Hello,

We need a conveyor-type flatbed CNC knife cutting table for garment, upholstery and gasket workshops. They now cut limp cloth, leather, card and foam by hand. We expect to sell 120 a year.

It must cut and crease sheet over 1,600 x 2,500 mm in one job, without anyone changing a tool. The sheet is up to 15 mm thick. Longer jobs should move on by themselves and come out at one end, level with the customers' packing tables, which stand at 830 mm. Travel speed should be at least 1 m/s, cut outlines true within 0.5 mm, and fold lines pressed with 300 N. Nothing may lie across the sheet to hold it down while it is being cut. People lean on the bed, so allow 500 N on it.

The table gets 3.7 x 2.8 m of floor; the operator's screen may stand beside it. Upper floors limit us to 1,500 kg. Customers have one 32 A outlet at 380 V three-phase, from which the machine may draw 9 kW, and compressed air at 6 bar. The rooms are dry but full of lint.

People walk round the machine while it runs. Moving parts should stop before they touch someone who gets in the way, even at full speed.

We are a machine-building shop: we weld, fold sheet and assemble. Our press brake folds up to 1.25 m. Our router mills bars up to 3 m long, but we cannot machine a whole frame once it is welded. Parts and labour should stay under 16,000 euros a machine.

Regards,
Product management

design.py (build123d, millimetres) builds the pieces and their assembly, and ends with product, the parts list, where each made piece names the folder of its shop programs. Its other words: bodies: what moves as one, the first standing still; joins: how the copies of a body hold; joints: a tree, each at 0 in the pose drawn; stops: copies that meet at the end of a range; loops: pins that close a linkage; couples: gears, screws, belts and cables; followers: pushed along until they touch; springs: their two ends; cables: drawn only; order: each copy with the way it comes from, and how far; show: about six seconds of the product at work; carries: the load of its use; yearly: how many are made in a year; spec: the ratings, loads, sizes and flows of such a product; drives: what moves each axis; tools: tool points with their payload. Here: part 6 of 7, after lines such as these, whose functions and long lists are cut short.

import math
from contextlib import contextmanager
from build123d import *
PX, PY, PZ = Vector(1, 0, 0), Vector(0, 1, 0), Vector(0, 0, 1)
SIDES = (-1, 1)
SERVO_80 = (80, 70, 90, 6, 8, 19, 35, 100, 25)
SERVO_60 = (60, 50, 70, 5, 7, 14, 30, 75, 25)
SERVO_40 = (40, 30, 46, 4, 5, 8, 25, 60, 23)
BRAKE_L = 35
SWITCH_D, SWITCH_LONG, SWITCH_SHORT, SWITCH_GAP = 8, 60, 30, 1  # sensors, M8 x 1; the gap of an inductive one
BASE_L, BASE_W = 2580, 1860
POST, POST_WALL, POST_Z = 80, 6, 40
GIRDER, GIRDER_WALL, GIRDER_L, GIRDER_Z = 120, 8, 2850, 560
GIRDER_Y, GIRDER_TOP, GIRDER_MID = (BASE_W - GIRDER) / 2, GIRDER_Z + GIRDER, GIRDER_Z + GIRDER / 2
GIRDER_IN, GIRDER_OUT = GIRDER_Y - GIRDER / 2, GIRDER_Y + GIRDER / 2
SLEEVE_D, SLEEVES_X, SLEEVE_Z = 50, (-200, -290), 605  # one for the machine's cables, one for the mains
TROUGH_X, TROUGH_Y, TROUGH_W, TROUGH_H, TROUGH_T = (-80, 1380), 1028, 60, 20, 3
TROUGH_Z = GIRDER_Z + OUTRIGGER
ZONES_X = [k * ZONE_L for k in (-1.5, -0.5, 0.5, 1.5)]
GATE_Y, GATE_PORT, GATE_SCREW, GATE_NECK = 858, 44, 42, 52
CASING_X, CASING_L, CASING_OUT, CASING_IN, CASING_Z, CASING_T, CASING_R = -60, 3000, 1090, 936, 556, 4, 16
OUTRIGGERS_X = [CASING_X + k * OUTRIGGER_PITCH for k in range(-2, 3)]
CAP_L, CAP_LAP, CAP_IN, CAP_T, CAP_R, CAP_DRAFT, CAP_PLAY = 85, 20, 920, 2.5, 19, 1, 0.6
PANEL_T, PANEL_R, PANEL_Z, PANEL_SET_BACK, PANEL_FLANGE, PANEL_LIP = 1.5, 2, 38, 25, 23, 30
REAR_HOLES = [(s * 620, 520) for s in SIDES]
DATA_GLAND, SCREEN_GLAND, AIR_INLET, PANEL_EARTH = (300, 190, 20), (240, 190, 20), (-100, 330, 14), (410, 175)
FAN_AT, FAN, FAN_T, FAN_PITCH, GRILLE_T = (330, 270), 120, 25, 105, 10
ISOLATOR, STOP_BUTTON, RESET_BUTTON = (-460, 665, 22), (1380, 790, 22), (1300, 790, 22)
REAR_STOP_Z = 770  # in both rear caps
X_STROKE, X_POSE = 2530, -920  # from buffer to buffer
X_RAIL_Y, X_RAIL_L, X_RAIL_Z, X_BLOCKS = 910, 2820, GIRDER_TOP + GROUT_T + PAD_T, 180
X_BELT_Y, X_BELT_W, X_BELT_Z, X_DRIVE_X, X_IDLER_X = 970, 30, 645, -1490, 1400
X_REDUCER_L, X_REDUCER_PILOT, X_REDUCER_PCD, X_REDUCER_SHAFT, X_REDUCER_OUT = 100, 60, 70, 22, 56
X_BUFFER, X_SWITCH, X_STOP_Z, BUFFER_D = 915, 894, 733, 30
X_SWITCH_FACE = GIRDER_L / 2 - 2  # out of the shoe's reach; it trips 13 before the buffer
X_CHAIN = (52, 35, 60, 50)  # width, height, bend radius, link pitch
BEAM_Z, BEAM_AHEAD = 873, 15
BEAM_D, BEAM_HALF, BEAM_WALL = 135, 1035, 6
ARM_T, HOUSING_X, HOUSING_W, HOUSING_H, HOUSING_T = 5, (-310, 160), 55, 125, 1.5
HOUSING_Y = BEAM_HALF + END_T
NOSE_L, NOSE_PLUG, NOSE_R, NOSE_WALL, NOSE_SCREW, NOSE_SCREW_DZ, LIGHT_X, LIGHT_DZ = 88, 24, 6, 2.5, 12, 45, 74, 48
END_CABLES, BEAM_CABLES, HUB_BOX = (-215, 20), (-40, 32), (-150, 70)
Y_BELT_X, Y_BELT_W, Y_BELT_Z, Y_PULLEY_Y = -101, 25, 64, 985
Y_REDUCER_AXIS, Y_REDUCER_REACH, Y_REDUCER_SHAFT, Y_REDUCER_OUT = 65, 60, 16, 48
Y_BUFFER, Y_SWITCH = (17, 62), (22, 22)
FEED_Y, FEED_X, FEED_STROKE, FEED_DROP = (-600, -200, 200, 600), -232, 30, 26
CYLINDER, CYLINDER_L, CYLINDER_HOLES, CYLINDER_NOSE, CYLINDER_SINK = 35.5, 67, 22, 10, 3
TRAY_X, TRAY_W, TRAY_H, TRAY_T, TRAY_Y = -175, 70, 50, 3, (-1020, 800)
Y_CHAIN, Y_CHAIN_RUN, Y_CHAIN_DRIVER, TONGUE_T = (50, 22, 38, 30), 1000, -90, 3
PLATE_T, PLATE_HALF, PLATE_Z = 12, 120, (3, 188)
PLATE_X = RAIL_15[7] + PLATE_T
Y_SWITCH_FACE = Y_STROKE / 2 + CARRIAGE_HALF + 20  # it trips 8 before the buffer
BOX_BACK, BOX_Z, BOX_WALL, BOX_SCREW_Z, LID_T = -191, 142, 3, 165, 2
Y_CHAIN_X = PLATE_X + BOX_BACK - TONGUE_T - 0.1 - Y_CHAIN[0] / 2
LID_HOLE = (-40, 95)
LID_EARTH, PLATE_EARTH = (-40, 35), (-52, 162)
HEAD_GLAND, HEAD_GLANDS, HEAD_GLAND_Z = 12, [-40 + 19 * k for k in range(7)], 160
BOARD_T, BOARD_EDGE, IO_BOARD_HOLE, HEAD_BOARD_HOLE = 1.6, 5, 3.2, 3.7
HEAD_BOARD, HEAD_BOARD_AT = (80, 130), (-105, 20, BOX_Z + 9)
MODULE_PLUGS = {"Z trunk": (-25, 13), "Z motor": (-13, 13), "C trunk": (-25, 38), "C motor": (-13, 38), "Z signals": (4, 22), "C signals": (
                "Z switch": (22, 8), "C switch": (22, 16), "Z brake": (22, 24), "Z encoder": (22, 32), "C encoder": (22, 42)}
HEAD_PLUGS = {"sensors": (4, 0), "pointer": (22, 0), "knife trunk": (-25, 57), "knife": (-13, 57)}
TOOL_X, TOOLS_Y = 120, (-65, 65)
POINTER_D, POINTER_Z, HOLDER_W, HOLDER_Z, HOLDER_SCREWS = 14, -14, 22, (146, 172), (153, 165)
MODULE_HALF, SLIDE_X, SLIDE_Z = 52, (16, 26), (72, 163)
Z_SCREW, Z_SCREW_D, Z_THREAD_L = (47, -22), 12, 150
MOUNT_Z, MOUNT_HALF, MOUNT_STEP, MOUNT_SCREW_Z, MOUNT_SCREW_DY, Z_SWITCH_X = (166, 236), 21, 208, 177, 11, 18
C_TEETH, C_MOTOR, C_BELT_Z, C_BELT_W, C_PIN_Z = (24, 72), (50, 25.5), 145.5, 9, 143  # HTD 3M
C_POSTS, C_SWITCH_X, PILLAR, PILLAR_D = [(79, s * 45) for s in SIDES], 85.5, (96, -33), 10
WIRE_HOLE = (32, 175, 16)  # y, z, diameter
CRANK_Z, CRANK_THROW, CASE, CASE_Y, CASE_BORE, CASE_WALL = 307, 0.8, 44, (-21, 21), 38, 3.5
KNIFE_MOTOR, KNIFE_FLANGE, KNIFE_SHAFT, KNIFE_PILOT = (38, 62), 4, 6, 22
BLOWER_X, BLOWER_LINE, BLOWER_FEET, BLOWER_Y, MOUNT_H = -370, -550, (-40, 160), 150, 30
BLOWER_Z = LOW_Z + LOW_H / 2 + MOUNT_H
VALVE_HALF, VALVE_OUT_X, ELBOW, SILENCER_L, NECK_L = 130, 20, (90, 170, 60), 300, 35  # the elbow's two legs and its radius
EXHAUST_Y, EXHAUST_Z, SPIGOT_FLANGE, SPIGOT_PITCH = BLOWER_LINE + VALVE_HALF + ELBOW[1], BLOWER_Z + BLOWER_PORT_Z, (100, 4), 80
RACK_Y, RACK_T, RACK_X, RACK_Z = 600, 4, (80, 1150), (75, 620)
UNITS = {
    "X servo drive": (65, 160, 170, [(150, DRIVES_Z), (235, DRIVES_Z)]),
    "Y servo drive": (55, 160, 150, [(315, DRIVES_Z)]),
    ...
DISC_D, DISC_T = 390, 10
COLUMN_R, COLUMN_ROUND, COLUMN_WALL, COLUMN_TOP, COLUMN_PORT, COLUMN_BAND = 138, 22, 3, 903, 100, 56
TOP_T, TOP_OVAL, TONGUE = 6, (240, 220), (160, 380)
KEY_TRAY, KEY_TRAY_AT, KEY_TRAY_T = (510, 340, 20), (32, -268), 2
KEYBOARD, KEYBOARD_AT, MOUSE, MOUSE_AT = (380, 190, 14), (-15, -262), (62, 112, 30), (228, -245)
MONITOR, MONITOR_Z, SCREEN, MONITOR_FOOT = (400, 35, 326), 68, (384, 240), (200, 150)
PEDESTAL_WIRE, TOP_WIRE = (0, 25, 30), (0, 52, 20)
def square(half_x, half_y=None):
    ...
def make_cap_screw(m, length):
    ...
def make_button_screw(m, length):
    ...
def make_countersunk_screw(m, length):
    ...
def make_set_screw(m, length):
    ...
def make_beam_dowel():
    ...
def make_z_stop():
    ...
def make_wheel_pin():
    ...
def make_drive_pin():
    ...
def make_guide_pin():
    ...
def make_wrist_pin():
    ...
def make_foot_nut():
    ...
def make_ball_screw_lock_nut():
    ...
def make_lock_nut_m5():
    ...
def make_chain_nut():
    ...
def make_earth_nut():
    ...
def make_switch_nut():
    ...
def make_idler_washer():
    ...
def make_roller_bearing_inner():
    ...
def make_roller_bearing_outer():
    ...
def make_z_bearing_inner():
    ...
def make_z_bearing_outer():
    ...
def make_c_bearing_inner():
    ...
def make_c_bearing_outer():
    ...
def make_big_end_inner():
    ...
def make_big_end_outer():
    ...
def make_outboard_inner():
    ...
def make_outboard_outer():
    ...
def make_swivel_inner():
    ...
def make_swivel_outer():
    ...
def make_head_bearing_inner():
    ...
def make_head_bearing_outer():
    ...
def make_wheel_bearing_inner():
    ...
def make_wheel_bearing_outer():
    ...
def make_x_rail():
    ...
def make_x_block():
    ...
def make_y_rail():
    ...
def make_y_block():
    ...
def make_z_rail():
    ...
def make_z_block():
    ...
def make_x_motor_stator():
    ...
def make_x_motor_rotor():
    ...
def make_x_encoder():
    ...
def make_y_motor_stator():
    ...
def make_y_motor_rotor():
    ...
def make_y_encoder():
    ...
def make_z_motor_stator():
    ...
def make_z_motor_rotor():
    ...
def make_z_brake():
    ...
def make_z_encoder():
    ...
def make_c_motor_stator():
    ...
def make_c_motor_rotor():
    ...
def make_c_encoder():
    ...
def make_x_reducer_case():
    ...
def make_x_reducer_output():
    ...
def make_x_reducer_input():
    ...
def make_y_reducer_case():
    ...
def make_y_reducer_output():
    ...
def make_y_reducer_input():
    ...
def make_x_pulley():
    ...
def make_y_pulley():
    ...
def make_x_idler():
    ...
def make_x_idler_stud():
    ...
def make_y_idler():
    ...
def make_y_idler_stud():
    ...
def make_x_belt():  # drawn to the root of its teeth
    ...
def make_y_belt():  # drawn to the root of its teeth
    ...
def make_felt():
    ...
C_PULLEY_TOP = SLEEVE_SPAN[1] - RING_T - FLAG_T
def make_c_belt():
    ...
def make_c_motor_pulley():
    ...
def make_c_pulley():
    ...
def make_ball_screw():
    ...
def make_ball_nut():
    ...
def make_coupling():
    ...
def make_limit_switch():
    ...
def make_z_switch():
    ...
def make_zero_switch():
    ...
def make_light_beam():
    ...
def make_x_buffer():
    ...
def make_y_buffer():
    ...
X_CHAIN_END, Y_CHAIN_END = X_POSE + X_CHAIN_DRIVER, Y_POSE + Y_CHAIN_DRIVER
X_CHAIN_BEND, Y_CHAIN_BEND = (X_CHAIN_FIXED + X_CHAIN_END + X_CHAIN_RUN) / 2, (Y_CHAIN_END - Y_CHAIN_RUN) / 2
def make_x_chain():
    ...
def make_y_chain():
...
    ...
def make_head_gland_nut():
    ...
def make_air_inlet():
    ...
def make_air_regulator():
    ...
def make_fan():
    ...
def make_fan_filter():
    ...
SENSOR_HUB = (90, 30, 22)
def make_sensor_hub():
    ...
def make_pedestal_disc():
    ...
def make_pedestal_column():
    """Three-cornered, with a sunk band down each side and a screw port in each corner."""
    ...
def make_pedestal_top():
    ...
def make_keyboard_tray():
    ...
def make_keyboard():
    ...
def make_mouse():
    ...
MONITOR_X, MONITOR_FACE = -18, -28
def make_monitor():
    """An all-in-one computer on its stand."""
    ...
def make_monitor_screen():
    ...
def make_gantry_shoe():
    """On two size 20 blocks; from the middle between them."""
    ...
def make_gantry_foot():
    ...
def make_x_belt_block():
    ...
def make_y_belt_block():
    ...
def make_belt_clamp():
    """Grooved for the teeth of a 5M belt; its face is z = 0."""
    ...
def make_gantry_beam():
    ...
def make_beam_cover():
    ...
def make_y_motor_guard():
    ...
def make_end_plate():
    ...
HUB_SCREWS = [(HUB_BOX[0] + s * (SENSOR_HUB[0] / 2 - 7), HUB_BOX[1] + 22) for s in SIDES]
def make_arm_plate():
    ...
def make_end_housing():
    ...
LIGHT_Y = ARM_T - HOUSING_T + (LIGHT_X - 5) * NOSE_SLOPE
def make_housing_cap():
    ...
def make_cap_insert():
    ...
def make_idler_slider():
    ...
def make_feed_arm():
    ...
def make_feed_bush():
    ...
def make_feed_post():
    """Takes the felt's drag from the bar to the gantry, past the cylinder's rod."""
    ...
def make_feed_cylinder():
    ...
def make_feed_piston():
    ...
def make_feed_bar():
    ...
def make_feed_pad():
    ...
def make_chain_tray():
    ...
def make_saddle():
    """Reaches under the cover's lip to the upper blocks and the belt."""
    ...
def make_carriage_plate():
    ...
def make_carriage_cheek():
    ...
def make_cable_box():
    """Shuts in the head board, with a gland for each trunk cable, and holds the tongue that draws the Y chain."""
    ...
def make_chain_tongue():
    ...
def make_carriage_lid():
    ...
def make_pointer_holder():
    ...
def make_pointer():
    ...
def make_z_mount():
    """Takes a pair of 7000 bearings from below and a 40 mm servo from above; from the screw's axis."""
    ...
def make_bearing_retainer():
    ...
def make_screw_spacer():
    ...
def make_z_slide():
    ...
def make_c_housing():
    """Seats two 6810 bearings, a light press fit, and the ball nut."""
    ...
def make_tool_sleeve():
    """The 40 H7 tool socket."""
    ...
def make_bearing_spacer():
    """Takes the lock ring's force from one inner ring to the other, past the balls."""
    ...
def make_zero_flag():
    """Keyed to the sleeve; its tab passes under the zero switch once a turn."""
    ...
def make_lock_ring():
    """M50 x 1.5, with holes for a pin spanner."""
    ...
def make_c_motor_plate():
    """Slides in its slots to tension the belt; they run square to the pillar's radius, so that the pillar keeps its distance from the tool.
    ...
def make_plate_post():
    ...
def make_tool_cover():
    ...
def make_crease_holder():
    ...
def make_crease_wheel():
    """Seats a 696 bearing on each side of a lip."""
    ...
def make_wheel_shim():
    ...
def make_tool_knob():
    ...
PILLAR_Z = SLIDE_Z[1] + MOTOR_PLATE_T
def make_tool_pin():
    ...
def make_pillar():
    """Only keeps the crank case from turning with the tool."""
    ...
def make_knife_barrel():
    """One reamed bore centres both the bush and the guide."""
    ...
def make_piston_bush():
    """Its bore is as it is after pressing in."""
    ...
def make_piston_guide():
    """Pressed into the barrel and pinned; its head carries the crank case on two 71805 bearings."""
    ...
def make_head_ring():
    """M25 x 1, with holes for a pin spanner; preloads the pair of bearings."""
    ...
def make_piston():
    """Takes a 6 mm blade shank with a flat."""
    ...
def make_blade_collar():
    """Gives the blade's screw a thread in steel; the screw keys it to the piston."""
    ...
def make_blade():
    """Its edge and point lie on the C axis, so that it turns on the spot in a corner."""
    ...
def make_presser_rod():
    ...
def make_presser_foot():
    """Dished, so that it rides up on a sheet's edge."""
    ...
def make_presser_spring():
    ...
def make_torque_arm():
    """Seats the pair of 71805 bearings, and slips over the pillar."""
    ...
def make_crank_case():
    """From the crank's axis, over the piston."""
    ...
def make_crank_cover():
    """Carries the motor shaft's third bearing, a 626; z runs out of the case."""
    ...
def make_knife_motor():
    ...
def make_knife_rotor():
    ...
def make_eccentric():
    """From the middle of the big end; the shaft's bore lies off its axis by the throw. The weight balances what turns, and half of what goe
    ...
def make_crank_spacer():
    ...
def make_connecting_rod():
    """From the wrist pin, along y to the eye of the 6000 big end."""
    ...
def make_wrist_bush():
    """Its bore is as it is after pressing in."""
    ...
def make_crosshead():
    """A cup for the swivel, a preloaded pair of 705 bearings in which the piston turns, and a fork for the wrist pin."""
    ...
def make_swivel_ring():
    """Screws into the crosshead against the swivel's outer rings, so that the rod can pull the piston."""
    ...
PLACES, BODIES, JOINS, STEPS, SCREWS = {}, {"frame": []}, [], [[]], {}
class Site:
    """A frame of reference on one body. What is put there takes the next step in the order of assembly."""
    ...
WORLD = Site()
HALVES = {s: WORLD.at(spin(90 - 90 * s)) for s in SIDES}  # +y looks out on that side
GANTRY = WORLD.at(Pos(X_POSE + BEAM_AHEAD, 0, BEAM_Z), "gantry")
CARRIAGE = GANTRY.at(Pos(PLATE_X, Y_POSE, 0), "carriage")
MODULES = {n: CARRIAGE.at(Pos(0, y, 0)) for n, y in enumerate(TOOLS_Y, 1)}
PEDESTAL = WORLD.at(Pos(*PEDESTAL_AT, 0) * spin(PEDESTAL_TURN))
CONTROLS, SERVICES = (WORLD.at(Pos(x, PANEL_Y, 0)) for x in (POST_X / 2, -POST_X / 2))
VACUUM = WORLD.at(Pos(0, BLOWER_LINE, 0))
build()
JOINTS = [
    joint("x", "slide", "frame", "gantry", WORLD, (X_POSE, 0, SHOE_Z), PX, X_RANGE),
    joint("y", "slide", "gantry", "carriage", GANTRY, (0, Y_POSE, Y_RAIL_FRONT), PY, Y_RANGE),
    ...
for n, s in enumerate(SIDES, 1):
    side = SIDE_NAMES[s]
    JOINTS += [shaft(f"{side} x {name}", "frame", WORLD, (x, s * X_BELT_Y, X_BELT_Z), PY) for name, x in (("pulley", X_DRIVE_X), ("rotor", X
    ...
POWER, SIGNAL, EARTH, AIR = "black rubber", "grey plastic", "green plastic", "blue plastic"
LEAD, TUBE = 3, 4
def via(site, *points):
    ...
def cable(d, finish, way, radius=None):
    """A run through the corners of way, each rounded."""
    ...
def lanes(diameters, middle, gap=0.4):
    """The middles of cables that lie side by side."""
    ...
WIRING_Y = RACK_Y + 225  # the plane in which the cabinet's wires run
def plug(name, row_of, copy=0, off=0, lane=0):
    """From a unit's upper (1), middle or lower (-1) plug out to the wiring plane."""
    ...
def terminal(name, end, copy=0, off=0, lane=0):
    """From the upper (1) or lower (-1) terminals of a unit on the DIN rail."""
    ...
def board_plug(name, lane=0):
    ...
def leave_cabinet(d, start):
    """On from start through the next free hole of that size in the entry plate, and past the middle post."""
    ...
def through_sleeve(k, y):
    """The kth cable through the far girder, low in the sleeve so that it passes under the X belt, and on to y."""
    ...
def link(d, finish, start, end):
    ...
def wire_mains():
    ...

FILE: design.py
def wire_safety():
    link(4, SIGNAL, terminal("Safety relay", 1, off=-18, lane=-60), plug("Motion controller", -1, off=-30, lane=-60))
    link(LEAD, SIGNAL, board_plug("gantry", 20), terminal("Safety relay", 1, off=-12, lane=-40))
    for k in (0, 1):
        link(LEAD, SIGNAL, terminal("Safety relay", -1, off=-12 - 6 * k, lane=-110), terminal("Contactor", -1, k, 15, -110))

    # 24 V through the third poles of contactors 2 and 1, to all that must go dead with the drives
    link(5, POWER, plug("Power supply", 0, off=-18, lane=-90), terminal("Contactor", 1, 1, -15, -90))
    link(5, POWER, terminal("Contactor", -1, 1, -15, -70), terminal("Contactor", 1, 0, -15, -70))
    link(5, POWER, terminal("Contactor", -1, 0, -15, -50), plug("Knife driver", 1, lane=-50))
    link(5, POWER, terminal("Contactor", -1, 0, -19, -70), terminal("Brake fuse", -1, lane=-70))
    link(LEAD, POWER, terminal("Brake fuse", 1, lane=-80), terminal("Brake relay", -1, 1, -4, -80))
    link(LEAD, POWER, terminal("Brake relay", -1, 1, 4, -120), terminal("Brake relay", -1, 0, -4, -120))
    link(LEAD, POWER, terminal("Brake relay", -1, 0, 4, -90), plug("Dump valve", -1, lane=-90))
    for k in (0, 1):
        link(LEAD, SIGNAL, plug("Head servo drive", -1, 1 + k, -7, -30), terminal("Brake relay", 1, k, 4, -30))

    # A stop button and the reset by the pedestal, and a stop button in each rear cap
    lane, wall, low, back = TROUGH_Y - TROUGH_W / 2 - 5, CASING_OUT - CASING_T - 14, TROUGH_Z + 6, CASING_X - CASING_L / 2 - CAP_L + CAP_T + 48
    (x, z, _), rib = STOP_BUTTON, OUTRIGGERS_X[-1]
    feeds = [leave_cabinet(4, terminal("Safety relay", 1, off=6 + 6 * k)) for k in range(3)]
    cable(4, SIGNAL, feeds[0] + through_sleeve(13, lane) + via(WORLD, (-120, lane, low), (rib + 50, lane, low), (rib + 90, lane, GIRDER_Z + 20), (x - 40, wall, GIRDER_Z + 20), (x - 40, wall, z), (x - 18, wall, z)))
    cable(4, SIGNAL, via(WORLD, (x - 18, wall - 15, z), (RESET_BUTTON[0] + 18, wall - 15, z)))
    near = via(WORLD, (-POST, 450, 530), (-SLEEVES_X[0], 300, 530), (-SLEEVES_X[0], 120 - GIRDER_IN, SLEEVE_Z), (-SLEEVES_X[0], -lane, SLEEVE_Z))
    for s, way in ((1, feeds[1] + through_sleeve(14, lane)), (-1, feeds[2] + near)):
        y = s * (CAP_IN + CAP_OUT) / 2
        cable(4, SIGNAL, way + via(WORLD, (-260, s * lane, low + 16), (back + 110, s * lane, low + 16), (back + 35, y, REAR_STOP_Z), (back, y, REAR_STOP_Z)))


def wire_cabinet():
    link(8, POWER, terminal("Main breaker", -1, off=-15, lane=-80), terminal("Branch breaker", -1, lane=-80))
    link(8, POWER, terminal("Branch breaker", 1, lane=-60), plug("Mains filter", -1, lane=-60))
    link(8, POWER, terminal("Main breaker", -1, off=15, lane=-80), terminal("Motor breaker", 1, lane=-80))
    link(8, POWER, terminal("Motor breaker", -1, lane=-80), terminal("Contactor", 1, 2, lane=-80))
    link(6, POWER, plug("Mains filter", 1, lane=-70), plug("Power supply", 1, lane=-70))
    link(8, POWER, plug("Mains filter", 0, lane=-60), terminal("Contactor", 1, 1, lane=-60))
    link(8, POWER, terminal("Contactor", -1, 1, lane=-80), terminal("Contactor", 1, 0, lane=-80))
    drives = [(name, k) for name in ("X servo drive", "Y servo drive", "Head servo drive") for k in range(len(UNITS[name][3]))]
    link(8, POWER, terminal("Contactor", -1, 0), plug(drives[-1][0], 1, drives[-1][1], -5))
    link(5, SIGNAL, plug("Motion controller", 0, off=30), plug(drives[-1][0], 0, drives[-1][1], -6))
    for (a, i), (b, j) in zip(drives, drives[1:]):
        link(5, POWER, plug(a, 1, i, -5, -5), plug(b, 1, j, 5, -5))
        link(4, SIGNAL, plug(a, 0, i, -6, -10), plug(b, 0, j, 6, -10))
    for k, load in enumerate((plug("Motion controller", 1, lane=-110), board_plug("supply"), terminal("Safety relay", 1, lane=-90))):
        link(5, POWER, plug("Power supply", 0, off=18 - 12 * k, lane=-110), load)
    link(6, SIGNAL, plug("Motion controller", -1, lane=-110), board_plug("controller"))
    link(4, SIGNAL, plug("Motion controller", 0, off=45, lane=-110), plug("Knife driver", 0, lane=-90))
    link(6, SIGNAL, board_plug("valves"), plug("Valve island", 1, off=-35, lane=-60))
    link(4, SIGNAL, board_plug("blower"), terminal("Contactor", -1, 2, 15, -60))
    fan = CONTROLS.point(FAN_AT[0] + FAN / 2, -PANEL_T - FAN_T / 2, FAN_AT[1] - 40)
    link(LEAD, POWER, via(WORLD, fan, (fan[0] + 30, fan[1], fan[2]), (fan[0] + 30, WIRING_Y, fan[2])), plug("Power supply", -1))
    x, y, z = VACUUM.point(BLOWER_X + 30, 60, BLOWER_Z + 380)
    link(12, POWER, leave_cabinet(12, terminal("Contactor", -1, 2, -8, -20)), via(WORLD, (x, y, z), (x, y + 300, z), (x, RACK_Y, 200)))


def wire_x_axis():
    for n, s in enumerate(SIDES):
        for d, finish, k, y in ((8, POWER, 1, GIRDER_OUT - X_REDUCER_L - SERVO_80[7] + 15), (6, SIGNAL, -1, GIRDER_OUT - X_REDUCER_L - SERVO_80[7] - SERVO_80[8] / 2)):
            lane, z, behind = REAR_HOLES[1][0], REAR_HOLES[1][1] + 5 * k, -BASE_L / 2 - 70 + 10 * k
            inside = [(-400, lane - 20 * s, z), (-1100, lane - 20 * s, z), (-1180, s * lane, z)]
            link(d, finish, leave_cabinet(d, plug("X servo drive", -1, n, 8 * k, 20)), via(WORLD, (X_DRIVE_X + SERVO_80[0] / 2 + 10, s * y, X_BELT_Z), (behind, s * y, X_BELT_Z), (behind, s * lane, z), *inside[::-1]))
        z = GIRDER_TOP + 12
        for k, end in enumerate(SIDES):
            tail, y, x = X_SWITCH_FACE + SWITCH_SHORT, GIRDER_IN - 4, -90 - 4 * k - 8 * n
            corners = [(end * tail, s * X_SWITCH, X_STOP_Z), (end * (tail + 13), s * X_SWITCH, X_STOP_Z), (end * (tail + 13), s * X_SWITCH, z), (end * (tail + 13), s * y, z), (x, s * y, z), (x, WIRING_Y - 60, z), (x, WIRING_Y - 60, 320)]
            link(LEAD, SIGNAL, leave_cabinet(LEAD, board_plug(f"limit {3 - k - 2 * n}", 50)), via(WORLD, *corners))


def pipe_air():
    x, y, z = SERVICES.point(AIR_INLET[0], -PANEL_T - 18, AIR_INLET[1])
    link(8, AIR, leave_cabinet(8, plug("Valve island", -1, off=-35, lane=-20)), via(WORLD, (x, y, z), (x, y - 70, z)))
    link(TUBE, AIR, plug("Valve island", 1, lane=-120), plug("Dump valve", 0, lane=-120))
    z = GIRDER_TOP + 13
    for n, s in enumerate(SIDES):
        for k, x in enumerate(ZONES_X):
            y, rise = GIRDER_IN - 9 - 5 * k, -110 - 5 * k - 20 * n
            corners = [(x, s * (GATE_Y - 32), z), (x, s * y, z), (rise, s * y, z), (rise, RACK_Y + 110, z), (rise, RACK_Y + 110, 360)]
            link(TUBE, AIR, leave_cabinet(TUBE, plug("Valve island", 0, off=42 - 10 * k - 40 * n, lane=-10)), via(WORLD, *corners))
    port = -VALVE_HALF - 110
    link(TUBE, AIR, leave_cabinet(TUBE, plug("Valve island", 0, off=-38, lane=-10)), via(VACUUM, (-80, port, EXHAUST_Z), (-80, port - 30, EXHAUST_Z), (-80, port - 30, 530)) + via(WORLD, (-110, 0, 530), (-110, RACK_Y + 110, 340)))


# Through both chains: the C and Z servos of one module, the head's sensors, the brakes, the other module's Z and C, the knife.
# Through the X chain only, in a second layer: the Y servo and its encoder, the gantry's sensors, the light beams, two air tubes.
HEAD_LINES, GANTRY_LINES = [6, 6, 5, 4, 6, 6, 6], [7, 5, 5, 5, TUBE, TUBE]


def head_plug(name, z, side=1):
    """From a plug of the head board up to a level."""
    u, v = (MODULE_PLUGS | HEAD_PLUGS)[name]
    x, y, low = HEAD_BOARD_AT[0] + u, HEAD_BOARD_AT[1] + side * v, HEAD_BOARD_AT[2] + BOARD_T
    return via(CARRIAGE, (x, y, low), (x, y, z))


def half_turn(radius):
    """The corners round a chain's bend."""
    bevel = radius * math.tan(math.pi / 8)
    return [(bevel, -radius), (radius, -bevel), (radius, bevel), (bevel, radius)]


def along_x_chain(lines, k, start, rise_x):
    """From the cabinet through the far girder and the chain, and up the slot behind the gantry's foot."""
    layer, y = (-1 if lines is HEAD_LINES else 1), lanes(lines, TROUGH_Y)[k]
    radius, middle = X_CHAIN[2] + 5 * layer, TROUGH_Z + TROUGH_T + X_CHAIN[1] / 2 + X_CHAIN[2]
    low, high, across, slot = middle - radius, middle + radius, X_POSE - 100 - 7 * k, X_RAIL_Y - 3 + 4 * layer
    turn = [(X_CHAIN_BEND + u, y, middle + v) for u, v in half_turn(radius)]
    fixed = through_sleeve(k + len(HEAD_LINES) * (layer > 0), y) + via(WORLD, (TROUGH_X[0] - 25, y, low), *turn)
    moving = via(Site(body="gantry"), (X_CHAIN_END - 40, y, high), (X_CHAIN_END - 110, y, high + 28), (across, y, high + 28), (across, slot, high + 28), (X_POSE + BEAM_AHEAD + rise_x, slot, BEAM_Z - 60))
    return leave_cabinet(lines[k], start) + fixed + moving

def wire_gantry():
    g, slot = GANTRY, X_RAIL_Y - 3
    servos = [plug("Head servo drive", -1, k) for k in range(4)]
    trunks = [(servos[0], "C trunk", -1), (servos[1], "Z trunk", -1), (board_plug("head", 60), "sensors", 1), (terminal("Brake relay", 1, 0, -4), "Z signals", -1),
              (servos[2], "Z trunk", 1), (servos[3], "C trunk", 1), (plug("Knife driver", -1), "knife trunk", 1)]
    radius, low, z = Y_CHAIN[2], TRAY_T + Y_CHAIN[1] / 2, PLATE_Z[1] - 9
    for k, ((source, name, side), x, gland) in enumerate(zip(trunks, lanes(HEAD_LINES, Y_CHAIN_X)[::-1], HEAD_GLANDS)):
        turn = [(x, Y_CHAIN_BEND - u, low + radius + v) for u, v in half_turn(radius)]
        cx, high, behind = x - PLATE_X, low + 2 * radius, BOX_BACK - 45
        head = via(CARRIAGE, (cx, Y_CHAIN_DRIVER + 15, high), (cx, Y_CHAIN_DRIVER + 25, high + 35), (behind, gland, HEAD_GLAND_Z - 25), (behind, gland, HEAD_GLAND_Z), (BOX_BACK + 28, gland, HEAD_GLAND_Z), (BOX_BACK + 42, gland, z))
        link(HEAD_LINES[k], POWER, along_x_chain(HEAD_LINES, k, source, x) + via(g, (x, slot, low), *turn) + head, head_plug(name, z, side))
        if name in ("Z trunk", "C trunk"):  # a servo's signal cores leave the sheath for a plug of their own
            link(LEAD, SIGNAL, head_plug(name, z - 6, side), head_plug(f"{name[0]} signals", z - 6, side))
    # The brake cable has a pair of cores for each relay and brake
    link(LEAD, POWER, terminal("Brake relay", 1, 1, -4, -110), terminal("Brake relay", 1, 0, -4, -110))
    link(LEAD, POWER, head_plug("Z signals", z - 3, -1), head_plug("Z signals", z - 3, 1))
    link(LEAD, EARTH, head_plug("Z trunk", z - 20, 1), via(CARRIAGE, (*LID_EARTH, PLATE_Z[1] - 20), (*LID_EARTH, z - 20)))
    link(LEAD, EARTH, head_plug("Z trunk", z - 12, -1), via(CARRIAGE, (-PLATE_T - 20, *PLATE_EARTH), (-PLATE_T - 45, *PLATE_EARTH)))
    x, flange, under = -BEAM_D - Y_REDUCER_AXIS, Y_PULLEY_Y - Y_REDUCER_REACH, Y_BELT_Z - SERVO_60[0] / 2 - 10
    for k, (finish, rise, y) in enumerate(((POWER, x - 2, flange - SERVO_60[7] + 15), (SIGNAL, x - 9, flange - SERVO_60[7] - SERVO_60[8] / 2))):
        way = along_x_chain(GANTRY_LINES, k, plug("Y servo drive", -1, off=6 - 12 * k), rise)
        cable(GANTRY_LINES[k], finish, way + via(g, (rise, slot, -25), (x, y, -5), (x, y, under)))
    x, z = END_CABLES
    face, hub_x, hub_z = HOUSING_Y + ARM_T, HUB_BOX[0], HUB_SCREWS[0][1]
    port, under = face + 16, hub_z - SENSOR_HUB[1] / 2
    for k, source, s in ((2, board_plug("gantry", 60), 1), (3, terminal("Safety relay", -1, off=12), -1)):
        u, w = hub_x - 22 - 4 * s, z + 2.6 * s
        cable(GANTRY_LINES[k], SIGNAL, along_x_chain(GANTRY_LINES, k, source, x) + via(g, (x, slot, w), (x, port + 8, w), (u, port, under - 25), (u, port, under)))
    x, z = BEAM_CABLES
    half = [(hub_x - 8, port, under), (hub_x - 8, port + 6, z), (x, port + 6, z)]
    cable(5, SIGNAL, via(g, *half, *[(u, -v, w) for u, v, w in half[::-1]]))
    for s in SIDES:
        tail = Y_SWITCH_FACE + SWITCH_SHORT
        cable(LEAD, SIGNAL, via(g, (Y_SWITCH[0], s * tail, Y_SWITCH[1]), (Y_SWITCH[0], s * (port + 16), Y_SWITCH[1]), (hub_x + 16, s * port, under - 25), (hub_x + 16, s * port, under)))
        for end, up in square(1):
            x, side, level = HOUSING_X[end > 0] + end * LIGHT_X, hub_x + end * (SENSOR_HUB[0] / 2 - 14), hub_z + 6 * up
            z, tail = HOUSING_H / 2 + up * LIGHT_DZ, HOUSING_Y + LIGHT_Y + SWITCH_SHORT
            y = s * (tail + 11)
            cable(LEAD, SIGNAL, via(g, (x, s * tail, z), (x, y, z), (x - end * 110, y, z), (side + end * 25, s * (port + 2), level), (side, s * (port + 2), level)))
    ports = FEED_X - CYLINDER / 2 - 10
    for k, source, z in ((4, plug("Valve island", 1, off=38), 8), (5, plug("Dump valve", 1), CYLINDER_L - 8)):
        x = ports - 18 - 6 * (k - 4)
        cable(TUBE, AIR, along_x_chain(GANTRY_LINES, k, source, x) + via(g, (x, slot, z), (x, FEED_Y[0], z), (ports, FEED_Y[0], z)))
        for y in FEED_Y[1:]:
            cable(TUBE, AIR, via(g, (x, y + 30, z), (x, y, z), (ports, y, z)))


def wire_head():
    for n, m in MODULES.items():
        slide, (hole_y, hole_z, _) = m.at(body=f"slide {n}"), WIRE_HOLE

        def out(name, dy, dz):
            """From the head board through the plate, ready to go up inside the cover."""
            return head_plug(name, hole_z + dz, SIDES[n - 1]) + via(m, (-30, hole_y + dy, hole_z + dz), (9 - dz / 2, hole_y + dy, hole_z + dz))

        flange, plugs = MOUNT_Z[1], Z_SCREW[1] + SERVO_40[0] / 2 + 10
        for name, rise, dz in (("Z motor", -15, -3.5), ("Z brake", BRAKE_L / 2, 0), ("Z encoder", BRAKE_L + SERVO_40[8] / 2, 3.5)):
            y, z = hole_y - 2, flange + SERVO_40[7] + rise
            cable(LEAD, POWER, out(name, -2, dz) + via(m, (9 - dz / 2, y, z), (Z_SCREW[0], y, z), (Z_SCREW[0], plugs, z)))
        x, stator, encoder = C_MOTOR[0] - SERVO_40[0] / 2 - 5, PILLAR_Z + SERVO_40[7] - 15, PILLAR_Z + SERVO_40[7] + SERVO_40[8] / 2
        cable(LEAD, POWER, out("C motor", 2, -3.5) + via(m, (8, 46, 200), (8, 46, 330), (34, 46, 330), (34, 46, 275)) + via(slide, (x, 46, 255), (x, 46, stator), (x, C_MOTOR[1] + 7, stator)))
        cable(LEAD, POWER, out("C encoder", 2, 0) + via(m, (8, 38, 200), (8, 38, 360), (30, 24, 360), (30, 24, 290)) + via(slide, (x, C_MOTOR[1], encoder + 22), (x, C_MOTOR[1], encoder + 7)))
        cable(LEAD, SIGNAL, out("Z switch", -5.5, 0) + via(m, (9, hole_y - 5.5, 245), (Z_SWITCH_X, Z_SCREW[1], 245), (Z_SWITCH_X, Z_SCREW[1], SLIDE_Z[1] + SWITCH_GAP + SWITCH_LONG)))
        z = C_PULLEY_TOP + SWITCH_SHORT
        cable(LEAD, SIGNAL, out("C switch", 2, 3.5) + via(m, (7, hole_y + 2, 290), (12, 2.2, 290)) + via(slide, (12, 2.2, z), (C_SWITCH_X - 3.4, 2.2, z)))
    z, y = PLATE_Z[1] - 2, TOOLS_Y[0] + WIRE_HOLE[0] + 5.5
    for off, finish in ((-1, POWER), (1, "red plastic")):
        level = WIRE_HOLE[1] + off
        pin = [(body, point + PX * off) for body, point in head_plug("pointer", level)]
        link(1.5, finish, via(CARRIAGE, (TOOL_X, off, HOLDER_Z[1] + 6), (TOOL_X, off, z), (10 + off, off, z), (10 + off, y, level), (-30, y, level)), pin)
    end = TOOLS_Y[1] + CASE_Y[1] + KNIFE_MOTOR[1]
    loop = [(TOOL_X, end + 30, CRANK_Z - 3), (TOOL_X, 330, 270), (TOOL_X, 490, 248), (TOOL_X + 6, 496, 282), (TOOL_X + 6, 430, 282), (55, 195, 185), (-10, 150, 205), (*LID_HOLE, 220), (*LID_HOLE, 168)]
    link(4, POWER, via(CARRIAGE.at(body="slide 2"), (TOOL_X, end, CRANK_Z), loop[0]) + via(CARRIAGE, *loop[1:]), head_plug("knife", 168))


def wire_pedestal():
    x, y, z = SERVICES.point(DATA_GLAND[0], 0, DATA_GLAND[1])
    neck, high, wall = MONITOR_FACE + MONITOR[1] + 6, COLUMN_TOP + TOP_T + 50, 1600  # both cables run along the wall behind

    def column(u, out=0):
        return via(PEDESTAL, (u + 290 + 0.2 * out, wall + out, 3), (u + 15, 240, 3), (u, 170, DISC_T + PEDESTAL_WIRE[1]), (u, 20, DISC_T + PEDESTAL_WIRE[1]), (u, TOP_WIRE[1], 600), (u, TOP_WIRE[1], high), (u, neck, high))

    cable(6, SIGNAL, leave_cabinet(6, plug("Motion controller", 1, off=-30)) + via(WORLD, (x, WIRING_Y - 30, z + 80), (x, WIRING_Y - 30, z), (x, y + 70, z), (x, y + 110, 3)) + via(PEDESTAL, (-500, wall, 3)) + column(-3.3))
    x, _, z = SERVICES.point(SCREEN_GLAND[0], 0, SCREEN_GLAND[1])
    lane = WIRING_Y + 25
    cable(6, POWER, leave_cabinet(6, plug("Mains filter", 1, off=-12, lane=40)) + via(WORLD, (-170, lane, 460), (x, lane, z + 80), (x, lane, z), (x, y + 70, z), (x, y + 110, 3)) + via(PEDESTAL, (-510, wall + 10, 3)) + column(3.3, 10))
    (x, y), rim, top = MOUSE_AT, KEY_TRAY_AT[1] + KEY_TRAY[1] / 2, COLUMN_TOP + TOP_T
    lead = [(x, y + MOUSE[1] / 2 - 4, top + 8), (x - 15, rim - 25, top + 8), (x - 18, rim, top + 34), (x - 24, rim + 14, top + 4), (70, rim + 12, top + 4), (MONITOR_X + 60, MONITOR_FACE - 52, top + 4)]
    cable(LEAD, SIGNAL, via(PEDESTAL, *lead))


wire_mains()
wire_cabinet()
wire_safety()
wire_x_axis()
pipe_air()
wire_gantry()
wire_head()
wire_pedestal()


def placed(name, piece):
    return [place * piece for place in PLACES[name]]


if __name__ == "__main__":
    assembly = Compound(children=[
        *placed("Middle post", make_middle_post()),  # Middle post
        *placed("Corner post", make_corner_post()),  # Corner post
        *placed("Front post", make_front_post()),  # Front post
        *placed("Foot plate", make_foot_plate()),  # Foot plate
        *placed("Foot nut", make_foot_nut()),  # Foot nut
        *placed("Levelling foot", make_levelling_foot()),  # Levelling foot
        *placed("Cross rail", make_cross_rail()),  # Cross rail
        *placed("Side rail", make_side_rail()),  # Side rail
        *placed("Blower bearer", make_blower_bearer()),  # Blower bearer
        *placed("Lower rack bearer", make_lower_rack_bearer()),  # Lower rack bearer
        *placed("Girder", make_girder()),  # Girder
        *placed("Cross duct", make_cross_duct()),  # Cross duct
        *placed("Duct stub", make_duct_stub()),  # Duct stub
        *placed("Cross tube", make_cross_tube()),  # Cross tube
        *placed("Upper rack bearer", make_upper_rack_bearer()),  # Upper rack bearer
        *placed("Cable sleeve", make_cable_sleeve()),  # Cable sleeve
        *placed("Return seat", make_return_seat()),  # Return seat
        *placed("Girder front end", make_girder_front_end()),  # Girder front end
        *placed("Girder rear end", make_girder_rear_end()),  # Girder rear end
        *placed("Roller lug", make_roller_lug()),  # Roller lug
        *placed("Stool", make_stool()),  # Stool
        *placed("Outrigger", make_outrigger()),  # Outrigger
        *placed("Casing rib", make_casing_rib()),  # Casing rib
        *placed("Chain trough", make_chain_trough()),  # Chain trough
        *placed("Deck bearer", make_deck_bearer()),  # Deck bearer
        *placed("Rail pad", make_rail_pad()),  # Rail pad
        *placed("Pad grout", make_pad_grout()),  # Pad grout
        *placed("Blower mount", make_blower_mount()),  # Blower mount
        *placed("Blower", make_blower()),  # Blower
        *placed("Reversing valve", make_reversing_valve()),  # Reversing valve
        *placed("Exhaust elbow", make_exhaust_elbow()),  # Exhaust elbow
        *placed("Air filter", make_air_filter()),  # Air filter
        *placed("Relief valve", make_relief_valve()),  # Relief valve
        *placed("Main hose", make_main_hose()),  # Main hose
        *placed("Hose clamp", make_hose_clamp()),  # Hose clamp
        *placed("Silencer", make_silencer()),  # Silencer
        *placed("Exhaust hose", make_exhaust_hose()),  # Exhaust hose
        *placed("Electrical plate", make_electrical_plate()),  # Electrical plate
        *placed("X servo drive", make_x_servo_drive()),  # X servo drive
        *placed("Y servo drive", make_y_servo_drive()),  # Y servo drive
        *placed("Head servo drive", make_head_servo_drive()),  # Head servo drive
        *placed("Knife driver", make_knife_driver()),  # Knife driver
        *placed("Motion controller", make_motion_controller()),  # Motion controller
        *placed("Power supply", make_power_supply()),  # Power supply
        *placed("Mains filter", make_mains_filter()),  # Mains filter
        *placed("Valve island", make_valve_island()),  # Valve island
        *placed("Dump valve", make_dump_valve()),  # Dump valve
        *placed("Earth stud", make_earth_stud()),  # Earth stud
        *placed("Earth nut", make_earth_nut()),  # Earth nut
        *placed("DIN rail", make_din_rail()),  # DIN rail
        *placed("Brake relay", make_brake_relay()),  # Brake relay
        *placed("Brake fuse", make_brake_fuse()),  # Brake fuse
        *placed("Safety relay", make_safety_relay()),  # Safety relay
        *placed("Contactor", make_contactor()),  # Contactor
        *placed("Motor breaker", make_motor_breaker()),  # Motor breaker
        *placed("Main breaker", make_main_breaker()),  # Main breaker
        *placed("Branch breaker", make_branch_breaker()),  # Branch breaker
        *placed("Board spacer", make_board_spacer()),  # Board spacer
        *placed("Output board", make_output_board()),  # Output board
        *placed("Cabinet shelf", make_cabinet_shelf()),  # Cabinet shelf
        *placed("Entry wall", make_entry_wall()),  # Entry wall
        *placed("Cabinet end", make_cabinet_end()),  # Cabinet end
        *placed("Entry plate", make_entry_plate()),  # Entry plate
        *placed("Door seal", make_door_seal()),  # Door seal
        *placed("Zone gate", make_zone_gate()),  # Zone gate
        *placed("Gate seal", make_gate_seal()),  # Gate seal
        *placed("Return axle", make_return_axle()),  # Return axle
        *placed("Return roller", make_return_roller()),  # Return roller
        *placed("Deck under skin", make_deck_under_skin()),  # Deck under skin
        *placed("Deck core", make_deck_core()),  # Deck core
        *placed("Deck top skin", make_deck_top_skin()),  # Deck top skin
        *placed("Roller tube", make_roller_tube()),  # Roller tube
        *placed("Roller hub", make_roller_hub()),  # Roller hub
        *placed("Roller bearing inner", make_roller_bearing_inner()),  # Roller bearing inner
        *placed("Roller bearing outer", make_roller_bearing_outer()),  # Roller bearing outer
        *placed("Roller axle", make_roller_axle()),  # Roller axle
        *placed("Axle collar", make_axle_collar()),  # Axle collar
        *placed("Roller bracket", make_roller_bracket()),  # Roller bracket
        *placed("X block", make_x_block()),  # X block
        *placed("X rail", make_x_rail()),  # X rail
        *placed("X buffer", make_x_buffer()),  # X buffer
        *placed("Limit switch", make_limit_switch()),  # Limit switch
        *placed("Switch nut", make_switch_nut()),  # Switch nut
        *placed("X drive plate", make_x_drive_plate()),  # X drive plate
        *placed("X reducer case", make_x_reducer_case()),  # X reducer case
        *placed("X reducer output", make_x_reducer_output()),  # X reducer output
        *placed("X reducer input", make_x_reducer_input()),  # X reducer input
        *placed("X pulley guard", make_x_pulley_guard()),  # X pulley guard
        *placed("X pulley", make_x_pulley()),  # X pulley
        *placed("X motor stator", make_x_motor_stator()),  # X motor stator
        *placed("X motor rotor", make_x_motor_rotor()),  # X motor rotor
        *placed("X encoder", make_x_encoder()),  # X encoder
        *placed("X motor guard", make_x_motor_guard()),  # X motor guard
        *placed("X idler plate", make_x_idler_plate()),  # X idler plate
        *placed("Idler washer", make_idler_washer()),  # Idler washer
        *placed("X idler stud", make_x_idler_stud()),  # X idler stud
        *placed("X idler", make_x_idler()),  # X idler
        *placed("X belt", make_x_belt()),  # X belt
        *placed("Gantry shoe", make_gantry_shoe()),  # Gantry shoe
        *placed("Gantry foot", make_gantry_foot()),  # Gantry foot
        *placed("Beam dowel", make_beam_dowel()),  # Beam dowel
        *placed("X belt block", make_x_belt_block()),  # X belt block
        *placed("Belt clamp", make_belt_clamp()),  # Belt clamp
        *placed("X chain", make_x_chain()),  # X chain
        *placed("Chain nut", make_chain_nut()),  # Chain nut
        *placed("Chain driver", make_chain_driver()),  # Chain driver
        *placed("Gantry beam", make_gantry_beam()),  # Gantry beam
        *placed("Y block", make_y_block()),  # Y block
        *placed("Y rail", make_y_rail()),  # Y rail
        *placed("Y pulley", make_y_pulley()),  # Y pulley
        *placed("Y reducer case", make_y_reducer_case()),  # Y reducer case
        *placed("Y reducer output", make_y_reducer_output()),  # Y reducer output
        *placed("Y reducer input", make_y_reducer_input()),  # Y reducer input
        *placed("Y motor stator", make_y_motor_stator()),  # Y motor stator
        *placed("Y motor rotor", make_y_motor_rotor()),  # Y motor rotor
        *placed("Y encoder", make_y_encoder()),  # Y encoder
        *placed("Y idler stud", make_y_idler_stud()),  # Y idler stud
        *placed("Y idler", make_y_idler()),  # Y idler
        *placed("Idler slider", make_idler_slider()),  # Idler slider
        *placed("Lock nut M5", make_lock_nut_m5()),  # Lock nut M5
        *placed("Y belt", make_y_belt()),  # Y belt
        *placed("Y belt block", make_y_belt_block()),  # Y belt block
        *placed("Saddle", make_saddle()),  # Saddle
        *placed("Beam cover", make_beam_cover()),  # Beam cover
        *placed("Feed bar", make_feed_bar()),  # Feed bar
        *placed("Feed post", make_feed_post()),  # Feed post
        *placed("Feed arm", make_feed_arm()),  # Feed arm
        *placed("Feed cylinder", make_feed_cylinder()),  # Feed cylinder
        *placed("Feed piston", make_feed_piston()),  # Feed piston
        *placed("Feed bush", make_feed_bush()),  # Feed bush
        *placed("Feed pad", make_feed_pad()),  # Feed pad
        *placed("Chain tray", make_chain_tray()),  # Chain tray
        *placed("Y chain", make_y_chain()),  # Y chain
        *placed("Y motor guard", make_y_motor_guard()),  # Y motor guard
        *placed("End plate", make_end_plate()),  # End plate
        *placed("Y buffer", make_y_buffer()),  # Y buffer
        *placed("Arm plate", make_arm_plate()),  # Arm plate
        *placed("Arm grommet", make_arm_grommet()),  # Arm grommet
        *placed("Sensor hub", make_sensor_hub()),  # Sensor hub
        *placed("Housing cap", make_housing_cap()),  # Housing cap
        *placed("Cap insert", make_cap_insert()),  # Cap insert
        *placed("Light beam", make_light_beam()),  # Light beam
        *placed("End housing", make_end_housing()),  # End housing
        *placed("Carriage plate", make_carriage_plate()),  # Carriage plate
        *placed("Z block", make_z_block()),  # Z block
        *placed("Z rail", make_z_rail()),  # Z rail
        *placed("Z stop", make_z_stop()),  # Z stop
        *placed("Z slide", make_z_slide()),  # Z slide
        *placed("C housing", make_c_housing()),  # C housing
        *placed("C bearing inner", make_c_bearing_inner()),  # C bearing inner
        *placed("C bearing outer", make_c_bearing_outer()),  # C bearing outer
        *placed("Tool sleeve", make_tool_sleeve()),  # Tool sleeve
        *placed("Bearing spacer", make_bearing_spacer()),  # Bearing spacer
        *placed("Drive pin", make_drive_pin()),  # Drive pin
        *placed("C pulley", make_c_pulley()),  # C pulley
        *placed("Zero flag", make_zero_flag()),  # Zero flag
        *placed("Lock ring", make_lock_ring()),  # Lock ring
        *placed("Ball screw", make_ball_screw()),  # Ball screw
        *placed("Ball nut", make_ball_nut()),  # Ball nut
        *placed("Plate post", make_plate_post()),  # Plate post
        *placed("C motor plate", make_c_motor_plate()),  # C motor plate
        *placed("C motor stator", make_c_motor_stator()),  # C motor stator
        *placed("C motor rotor", make_c_motor_rotor()),  # C motor rotor
        *placed("C encoder", make_c_encoder()),  # C encoder
        *placed("C motor pulley", make_c_motor_pulley()),  # C motor pulley
        *placed("Zero switch", make_zero_switch()),  # Zero switch
        *placed("Tool pin", make_tool_pin()),  # Tool pin
        *placed("C belt", make_c_belt()),  # C belt
        *placed("Z mount", make_z_mount()),  # Z mount
        *placed("Z bearing inner", make_z_bearing_inner()),  # Z bearing inner
        *placed("Z bearing outer", make_z_bearing_outer()),  # Z bearing outer
        *placed("Bearing retainer", make_bearing_retainer()),  # Bearing retainer
        *placed("Z switch", make_z_switch()),  # Z switch
        *placed("Screw spacer", make_screw_spacer()),  # Screw spacer
        *placed("Ball screw lock nut", make_ball_screw_lock_nut()),  # Ball screw lock nut
        *placed("Coupling", make_coupling()),  # Coupling
        *placed("Z motor stator", make_z_motor_stator()),  # Z motor stator
        *placed("Z motor rotor", make_z_motor_rotor()),  # Z motor rotor
        *placed("Z brake", make_z_brake()),  # Z brake
        *placed("Z encoder", make_z_encoder()),  # Z encoder
        *placed("Tool cover", make_tool_cover()),  # Tool cover
        *placed("Pillar", make_pillar()),  # Pillar
        *placed("Crease holder", make_crease_holder()),  # Crease holder
        *placed("Crease wheel", make_crease_wheel()),  # Crease wheel
        *placed("Wheel bearing inner", make_wheel_bearing_inner()),  # Wheel bearing inner
        *placed("Wheel bearing outer", make_wheel_bearing_outer()),  # Wheel bearing outer
        *placed("Wheel shim", make_wheel_shim()),  # Wheel shim
        *placed("Wheel pin", make_wheel_pin()),  # Wheel pin
        *placed("Tool knob", make_tool_knob()),  # Tool knob
        *placed("Knife barrel", make_knife_barrel()),  # Knife barrel
        *placed("Piston bush", make_piston_bush()),  # Piston bush
        *placed("Presser rod", make_presser_rod()),  # Presser rod
        *placed("Presser spring", make_presser_spring()),  # Presser spring
        *placed("Piston guide", make_piston_guide()),  # Piston guide
        *placed("Torque arm", make_torque_arm()),  # Torque arm
        *placed("Head bearing inner", make_head_bearing_inner()),  # Head bearing inner
        *placed("Head bearing outer", make_head_bearing_outer()),  # Head bearing outer
        *placed("Head ring", make_head_ring()),  # Head ring
        *placed("Piston", make_piston()),  # Piston
        *placed("Swivel inner", make_swivel_inner()),  # Swivel inner
        *placed("Swivel outer", make_swivel_outer()),  # Swivel outer
        *placed("Crosshead", make_crosshead()),  # Crosshead
        *placed("Swivel ring", make_swivel_ring()),  # Swivel ring
        *placed("Connecting rod", make_connecting_rod()),  # Connecting rod
        *placed("Wrist bush", make_wrist_bush()),  # Wrist bush
        *placed("Big end inner", make_big_end_inner()),  # Big end inner
        *placed("Big end outer", make_big_end_outer()),  # Big end outer
        *placed("Wrist pin", make_wrist_pin()),  # Wrist pin
        *placed("Guide pin", make_guide_pin()),  # Guide pin
        *placed("Blade collar", make_blade_collar()),  # Blade collar
        *placed("Presser foot", make_presser_foot()),  # Presser foot
        *placed("Blade", make_blade()),  # Blade
        *placed("Crank case", make_crank_case()),  # Crank case
        *placed("Knife motor", make_knife_motor()),  # Knife motor
        *placed("Knife rotor", make_knife_rotor()),  # Knife rotor
        *placed("Eccentric", make_eccentric()),  # Eccentric
        *placed("Crank spacer", make_crank_spacer()),  # Crank spacer
        *placed("Crank cover", make_crank_cover()),  # Crank cover
        *placed("Outboard inner", make_outboard_inner()),  # Outboard inner
        *placed("Outboard outer", make_outboard_outer()),  # Outboard outer
        *placed("Pointer holder", make_pointer_holder()),  # Pointer holder
        *placed("Pointer", make_pointer()),  # Pointer
        *placed("Carriage cheek", make_carriage_cheek()),  # Carriage cheek
        *placed("Cable box", make_cable_box()),  # Cable box
        *placed("Head gland", make_head_gland()),  # Head gland
        *placed("Head gland nut", make_head_gland_nut()),  # Head gland nut
        *placed("Head board", make_head_board()),  # Head board
        *placed("Chain tongue", make_chain_tongue()),  # Chain tongue
        *placed("Carriage lid", make_carriage_lid()),  # Carriage lid
        *placed("Lid grommet", make_lid_grommet()),  # Lid grommet
        *placed("Felt", make_felt()),  # Felt
        *placed("Felt strip", make_felt_strip()),  # Felt strip
        *placed("Front panel", make_front_panel()),  # Front panel
        *placed("Rear panel", make_rear_panel()),  # Rear panel
        *placed("Panel grommet", make_panel_grommet()),  # Panel grommet
        *placed("Exhaust spigot", make_exhaust_spigot()),  # Exhaust spigot
        *placed("Panel shim", make_panel_shim()),  # Panel shim
        *placed("Control panel", make_control_panel()),  # Control panel
        *placed("Fan", make_fan()),  # Fan
        *placed("Fan filter", make_fan_filter()),  # Fan filter
        *placed("Service panel", make_service_panel()),  # Service panel
        *placed("Air inlet", make_air_inlet()),  # Air inlet
        *placed("Air regulator", make_air_regulator()),  # Air regulator
        *placed("Data gland", make_data_gland()),  # Data gland
        *placed("Data gland nut", make_data_gland_nut()),  # Data gland nut
        *placed("Side panel", make_side_panel()),  # Side panel
        *placed("Side casing", make_side_casing()),  # Side casing
        *placed("Top strip", make_top_strip()),  # Top strip
        *placed("Beam cap", make_beam_cap()),  # Beam cap
        *placed("Rear cap", make_rear_cap()),  # Rear cap
        *placed("Stop button", make_stop_button()),  # Stop button
        *placed("Stop contacts", make_stop_contacts()),  # Stop contacts
        *placed("Control casing", make_control_casing()),  # Control casing
        *placed("Mains gland", make_mains_gland()),  # Mains gland
        *placed("Mains gland nut", make_mains_gland_nut()),  # Mains gland nut
        *placed("Isolator knob", make_isolator_knob()),  # Isolator knob
        *placed("Isolator", make_isolator()),  # Isolator
        *placed("Reset button", make_reset_button()),  # Reset button
        *placed("Reset contacts", make_reset_contacts()),  # Reset contacts
        *placed("Pedestal column", make_pedestal_column()),  # Pedestal column
        *placed("Column grommet", make_column_grommet()),  # Column grommet
        *placed("Pedestal disc", make_pedestal_disc()),  # Pedestal disc
        *placed("Pedestal top", make_pedestal_top()),  # Pedestal top
        *placed("Top grommet", make_top_grommet()),  # Top grommet
        *placed("Keyboard tray", make_keyboard_tray()),  # Keyboard tray
        *placed("Keyboard", make_keyboard()),  # Keyboard
        *placed("Mouse", make_mouse()),  # Mouse
        *placed("Monitor", make_monitor()),  # Monitor
        *placed("Monitor screen", make_monitor_screen()),  # Monitor screen
        *placed("Button screw M3x6", make_button_screw(3, 6)),  # Button screw M3x6
        *placed("Button screw M4x6", make_button_screw(4, 6)),  # Button screw M4x6
        *placed("Button screw M4x8", make_button_screw(4, 8)),  # Button screw M4x8
        *placed("Button screw M4x10", make_button_screw(4, 10)),  # Button screw M4x10
        *placed("Button screw M4x12", make_button_screw(4, 12)),  # Button screw M4x12
        *placed("Button screw M4x20", make_button_screw(4, 20)),  # Button screw M4x20
        *placed("Button screw M5x6", make_button_screw(5, 6)),  # Button screw M5x6
        *placed("Button screw M5x10", make_button_screw(5, 10)),  # Button screw M5x10
        *placed("Button screw M5x12", make_button_screw(5, 12)),  # Button screw M5x12

        *placed("Button screw M5x20", make_button_screw(5, 20)),  # Button screw M5x20
        *placed("Button screw M6x10", make_button_screw(6, 10)),  # Button screw M6x10
        *placed("Button screw M10x35", make_button_screw(10, 35)),  # Button screw M10x35
        *placed("Cap screw M3x8", make_cap_screw(3, 8)),  # Cap screw M3x8
        *placed("Cap screw M3x10", make_cap_screw(3, 10)),  # Cap screw M3x10
        *placed("Cap screw M3x12", make_cap_screw(3, 12)),  # Cap screw M3x12
        *placed("Cap screw M4x10", make_cap_screw(4, 10)),  # Cap screw M4x10
        *placed("Cap screw M4x12", make_cap_screw(4, 12)),  # Cap screw M4x12
        *placed("Cap screw M4x14", make_cap_screw(4, 14)),  # Cap screw M4x14
        *placed("Cap screw M4x16", make_cap_screw(4, 16)),  # Cap screw M4x16
        *placed("Cap screw M4x20", make_cap_screw(4, 20)),  # Cap screw M4x20
        *placed("Cap screw M4x40", make_cap_screw(4, 40)),  # Cap screw M4x40
        *placed("Cap screw M4x70", make_cap_screw(4, 70)),  # Cap screw M4x70
        *placed("Cap screw M5x12", make_cap_screw(5, 12)),  # Cap screw M5x12
        *placed("Cap screw M5x14", make_cap_screw(5, 14)),  # Cap screw M5x14
        *placed("Cap screw M5x16", make_cap_screw(5, 16)),  # Cap screw M5x16
        *placed("Cap screw M5x20", make_cap_screw(5, 20)),  # Cap screw M5x20
        *placed("Cap screw M5x25", make_cap_screw(5, 25)),  # Cap screw M5x25
        *placed("Cap screw M5x50", make_cap_screw(5, 50)),  # Cap screw M5x50
        *placed("Cap screw M5x70", make_cap_screw(5, 70)),  # Cap screw M5x70
        *placed("Cap screw M5x75", make_cap_screw(5, 75)),  # Cap screw M5x75
        *placed("Cap screw M6x16", make_cap_screw(6, 16)),  # Cap screw M6x16
        *placed("Cap screw M6x20", make_cap_screw(6, 20)),  # Cap screw M6x20
        *placed("Cap screw M6x30", make_cap_screw(6, 30)),  # Cap screw M6x30
        *placed("Cap screw M6x35", make_cap_screw(6, 35)),  # Cap screw M6x35
        *placed("Cap screw M8x16", make_cap_screw(8, 16)),  # Cap screw M8x16
        *placed("Cap screw M8x20", make_cap_screw(8, 20)),  # Cap screw M8x20
        *placed("Cap screw M8x25", make_cap_screw(8, 25)),  # Cap screw M8x25
        *placed("Cap screw M8x80", make_cap_screw(8, 80)),  # Cap screw M8x80
        *placed("Cap screw M10x35", make_cap_screw(10, 35)),  # Cap screw M10x35
        *placed("Countersunk screw M4x8", make_countersunk_screw(4, 8)),  # Countersunk screw M4x8
        *placed("Countersunk screw M6x16", make_countersunk_screw(6, 16)),  # Countersunk screw M6x16
        *placed("Countersunk screw M6x20", make_countersunk_screw(6, 20)),  # Countersunk screw M6x20
        *placed("Countersunk screw M6x25", make_countersunk_screw(6, 25)),  # Countersunk screw M6x25
        *placed("Set screw M3x5", make_set_screw(3, 5)),  # Set screw M3x5
        *placed("Set screw M4x6", make_set_screw(4, 6)),  # Set screw M4x6
        *placed("Set screw M5x6", make_set_screw(5, 6)),  # Set screw M5x6
        *placed("Set screw M5x10", make_set_screw(5, 10)),  # Set screw M5x10
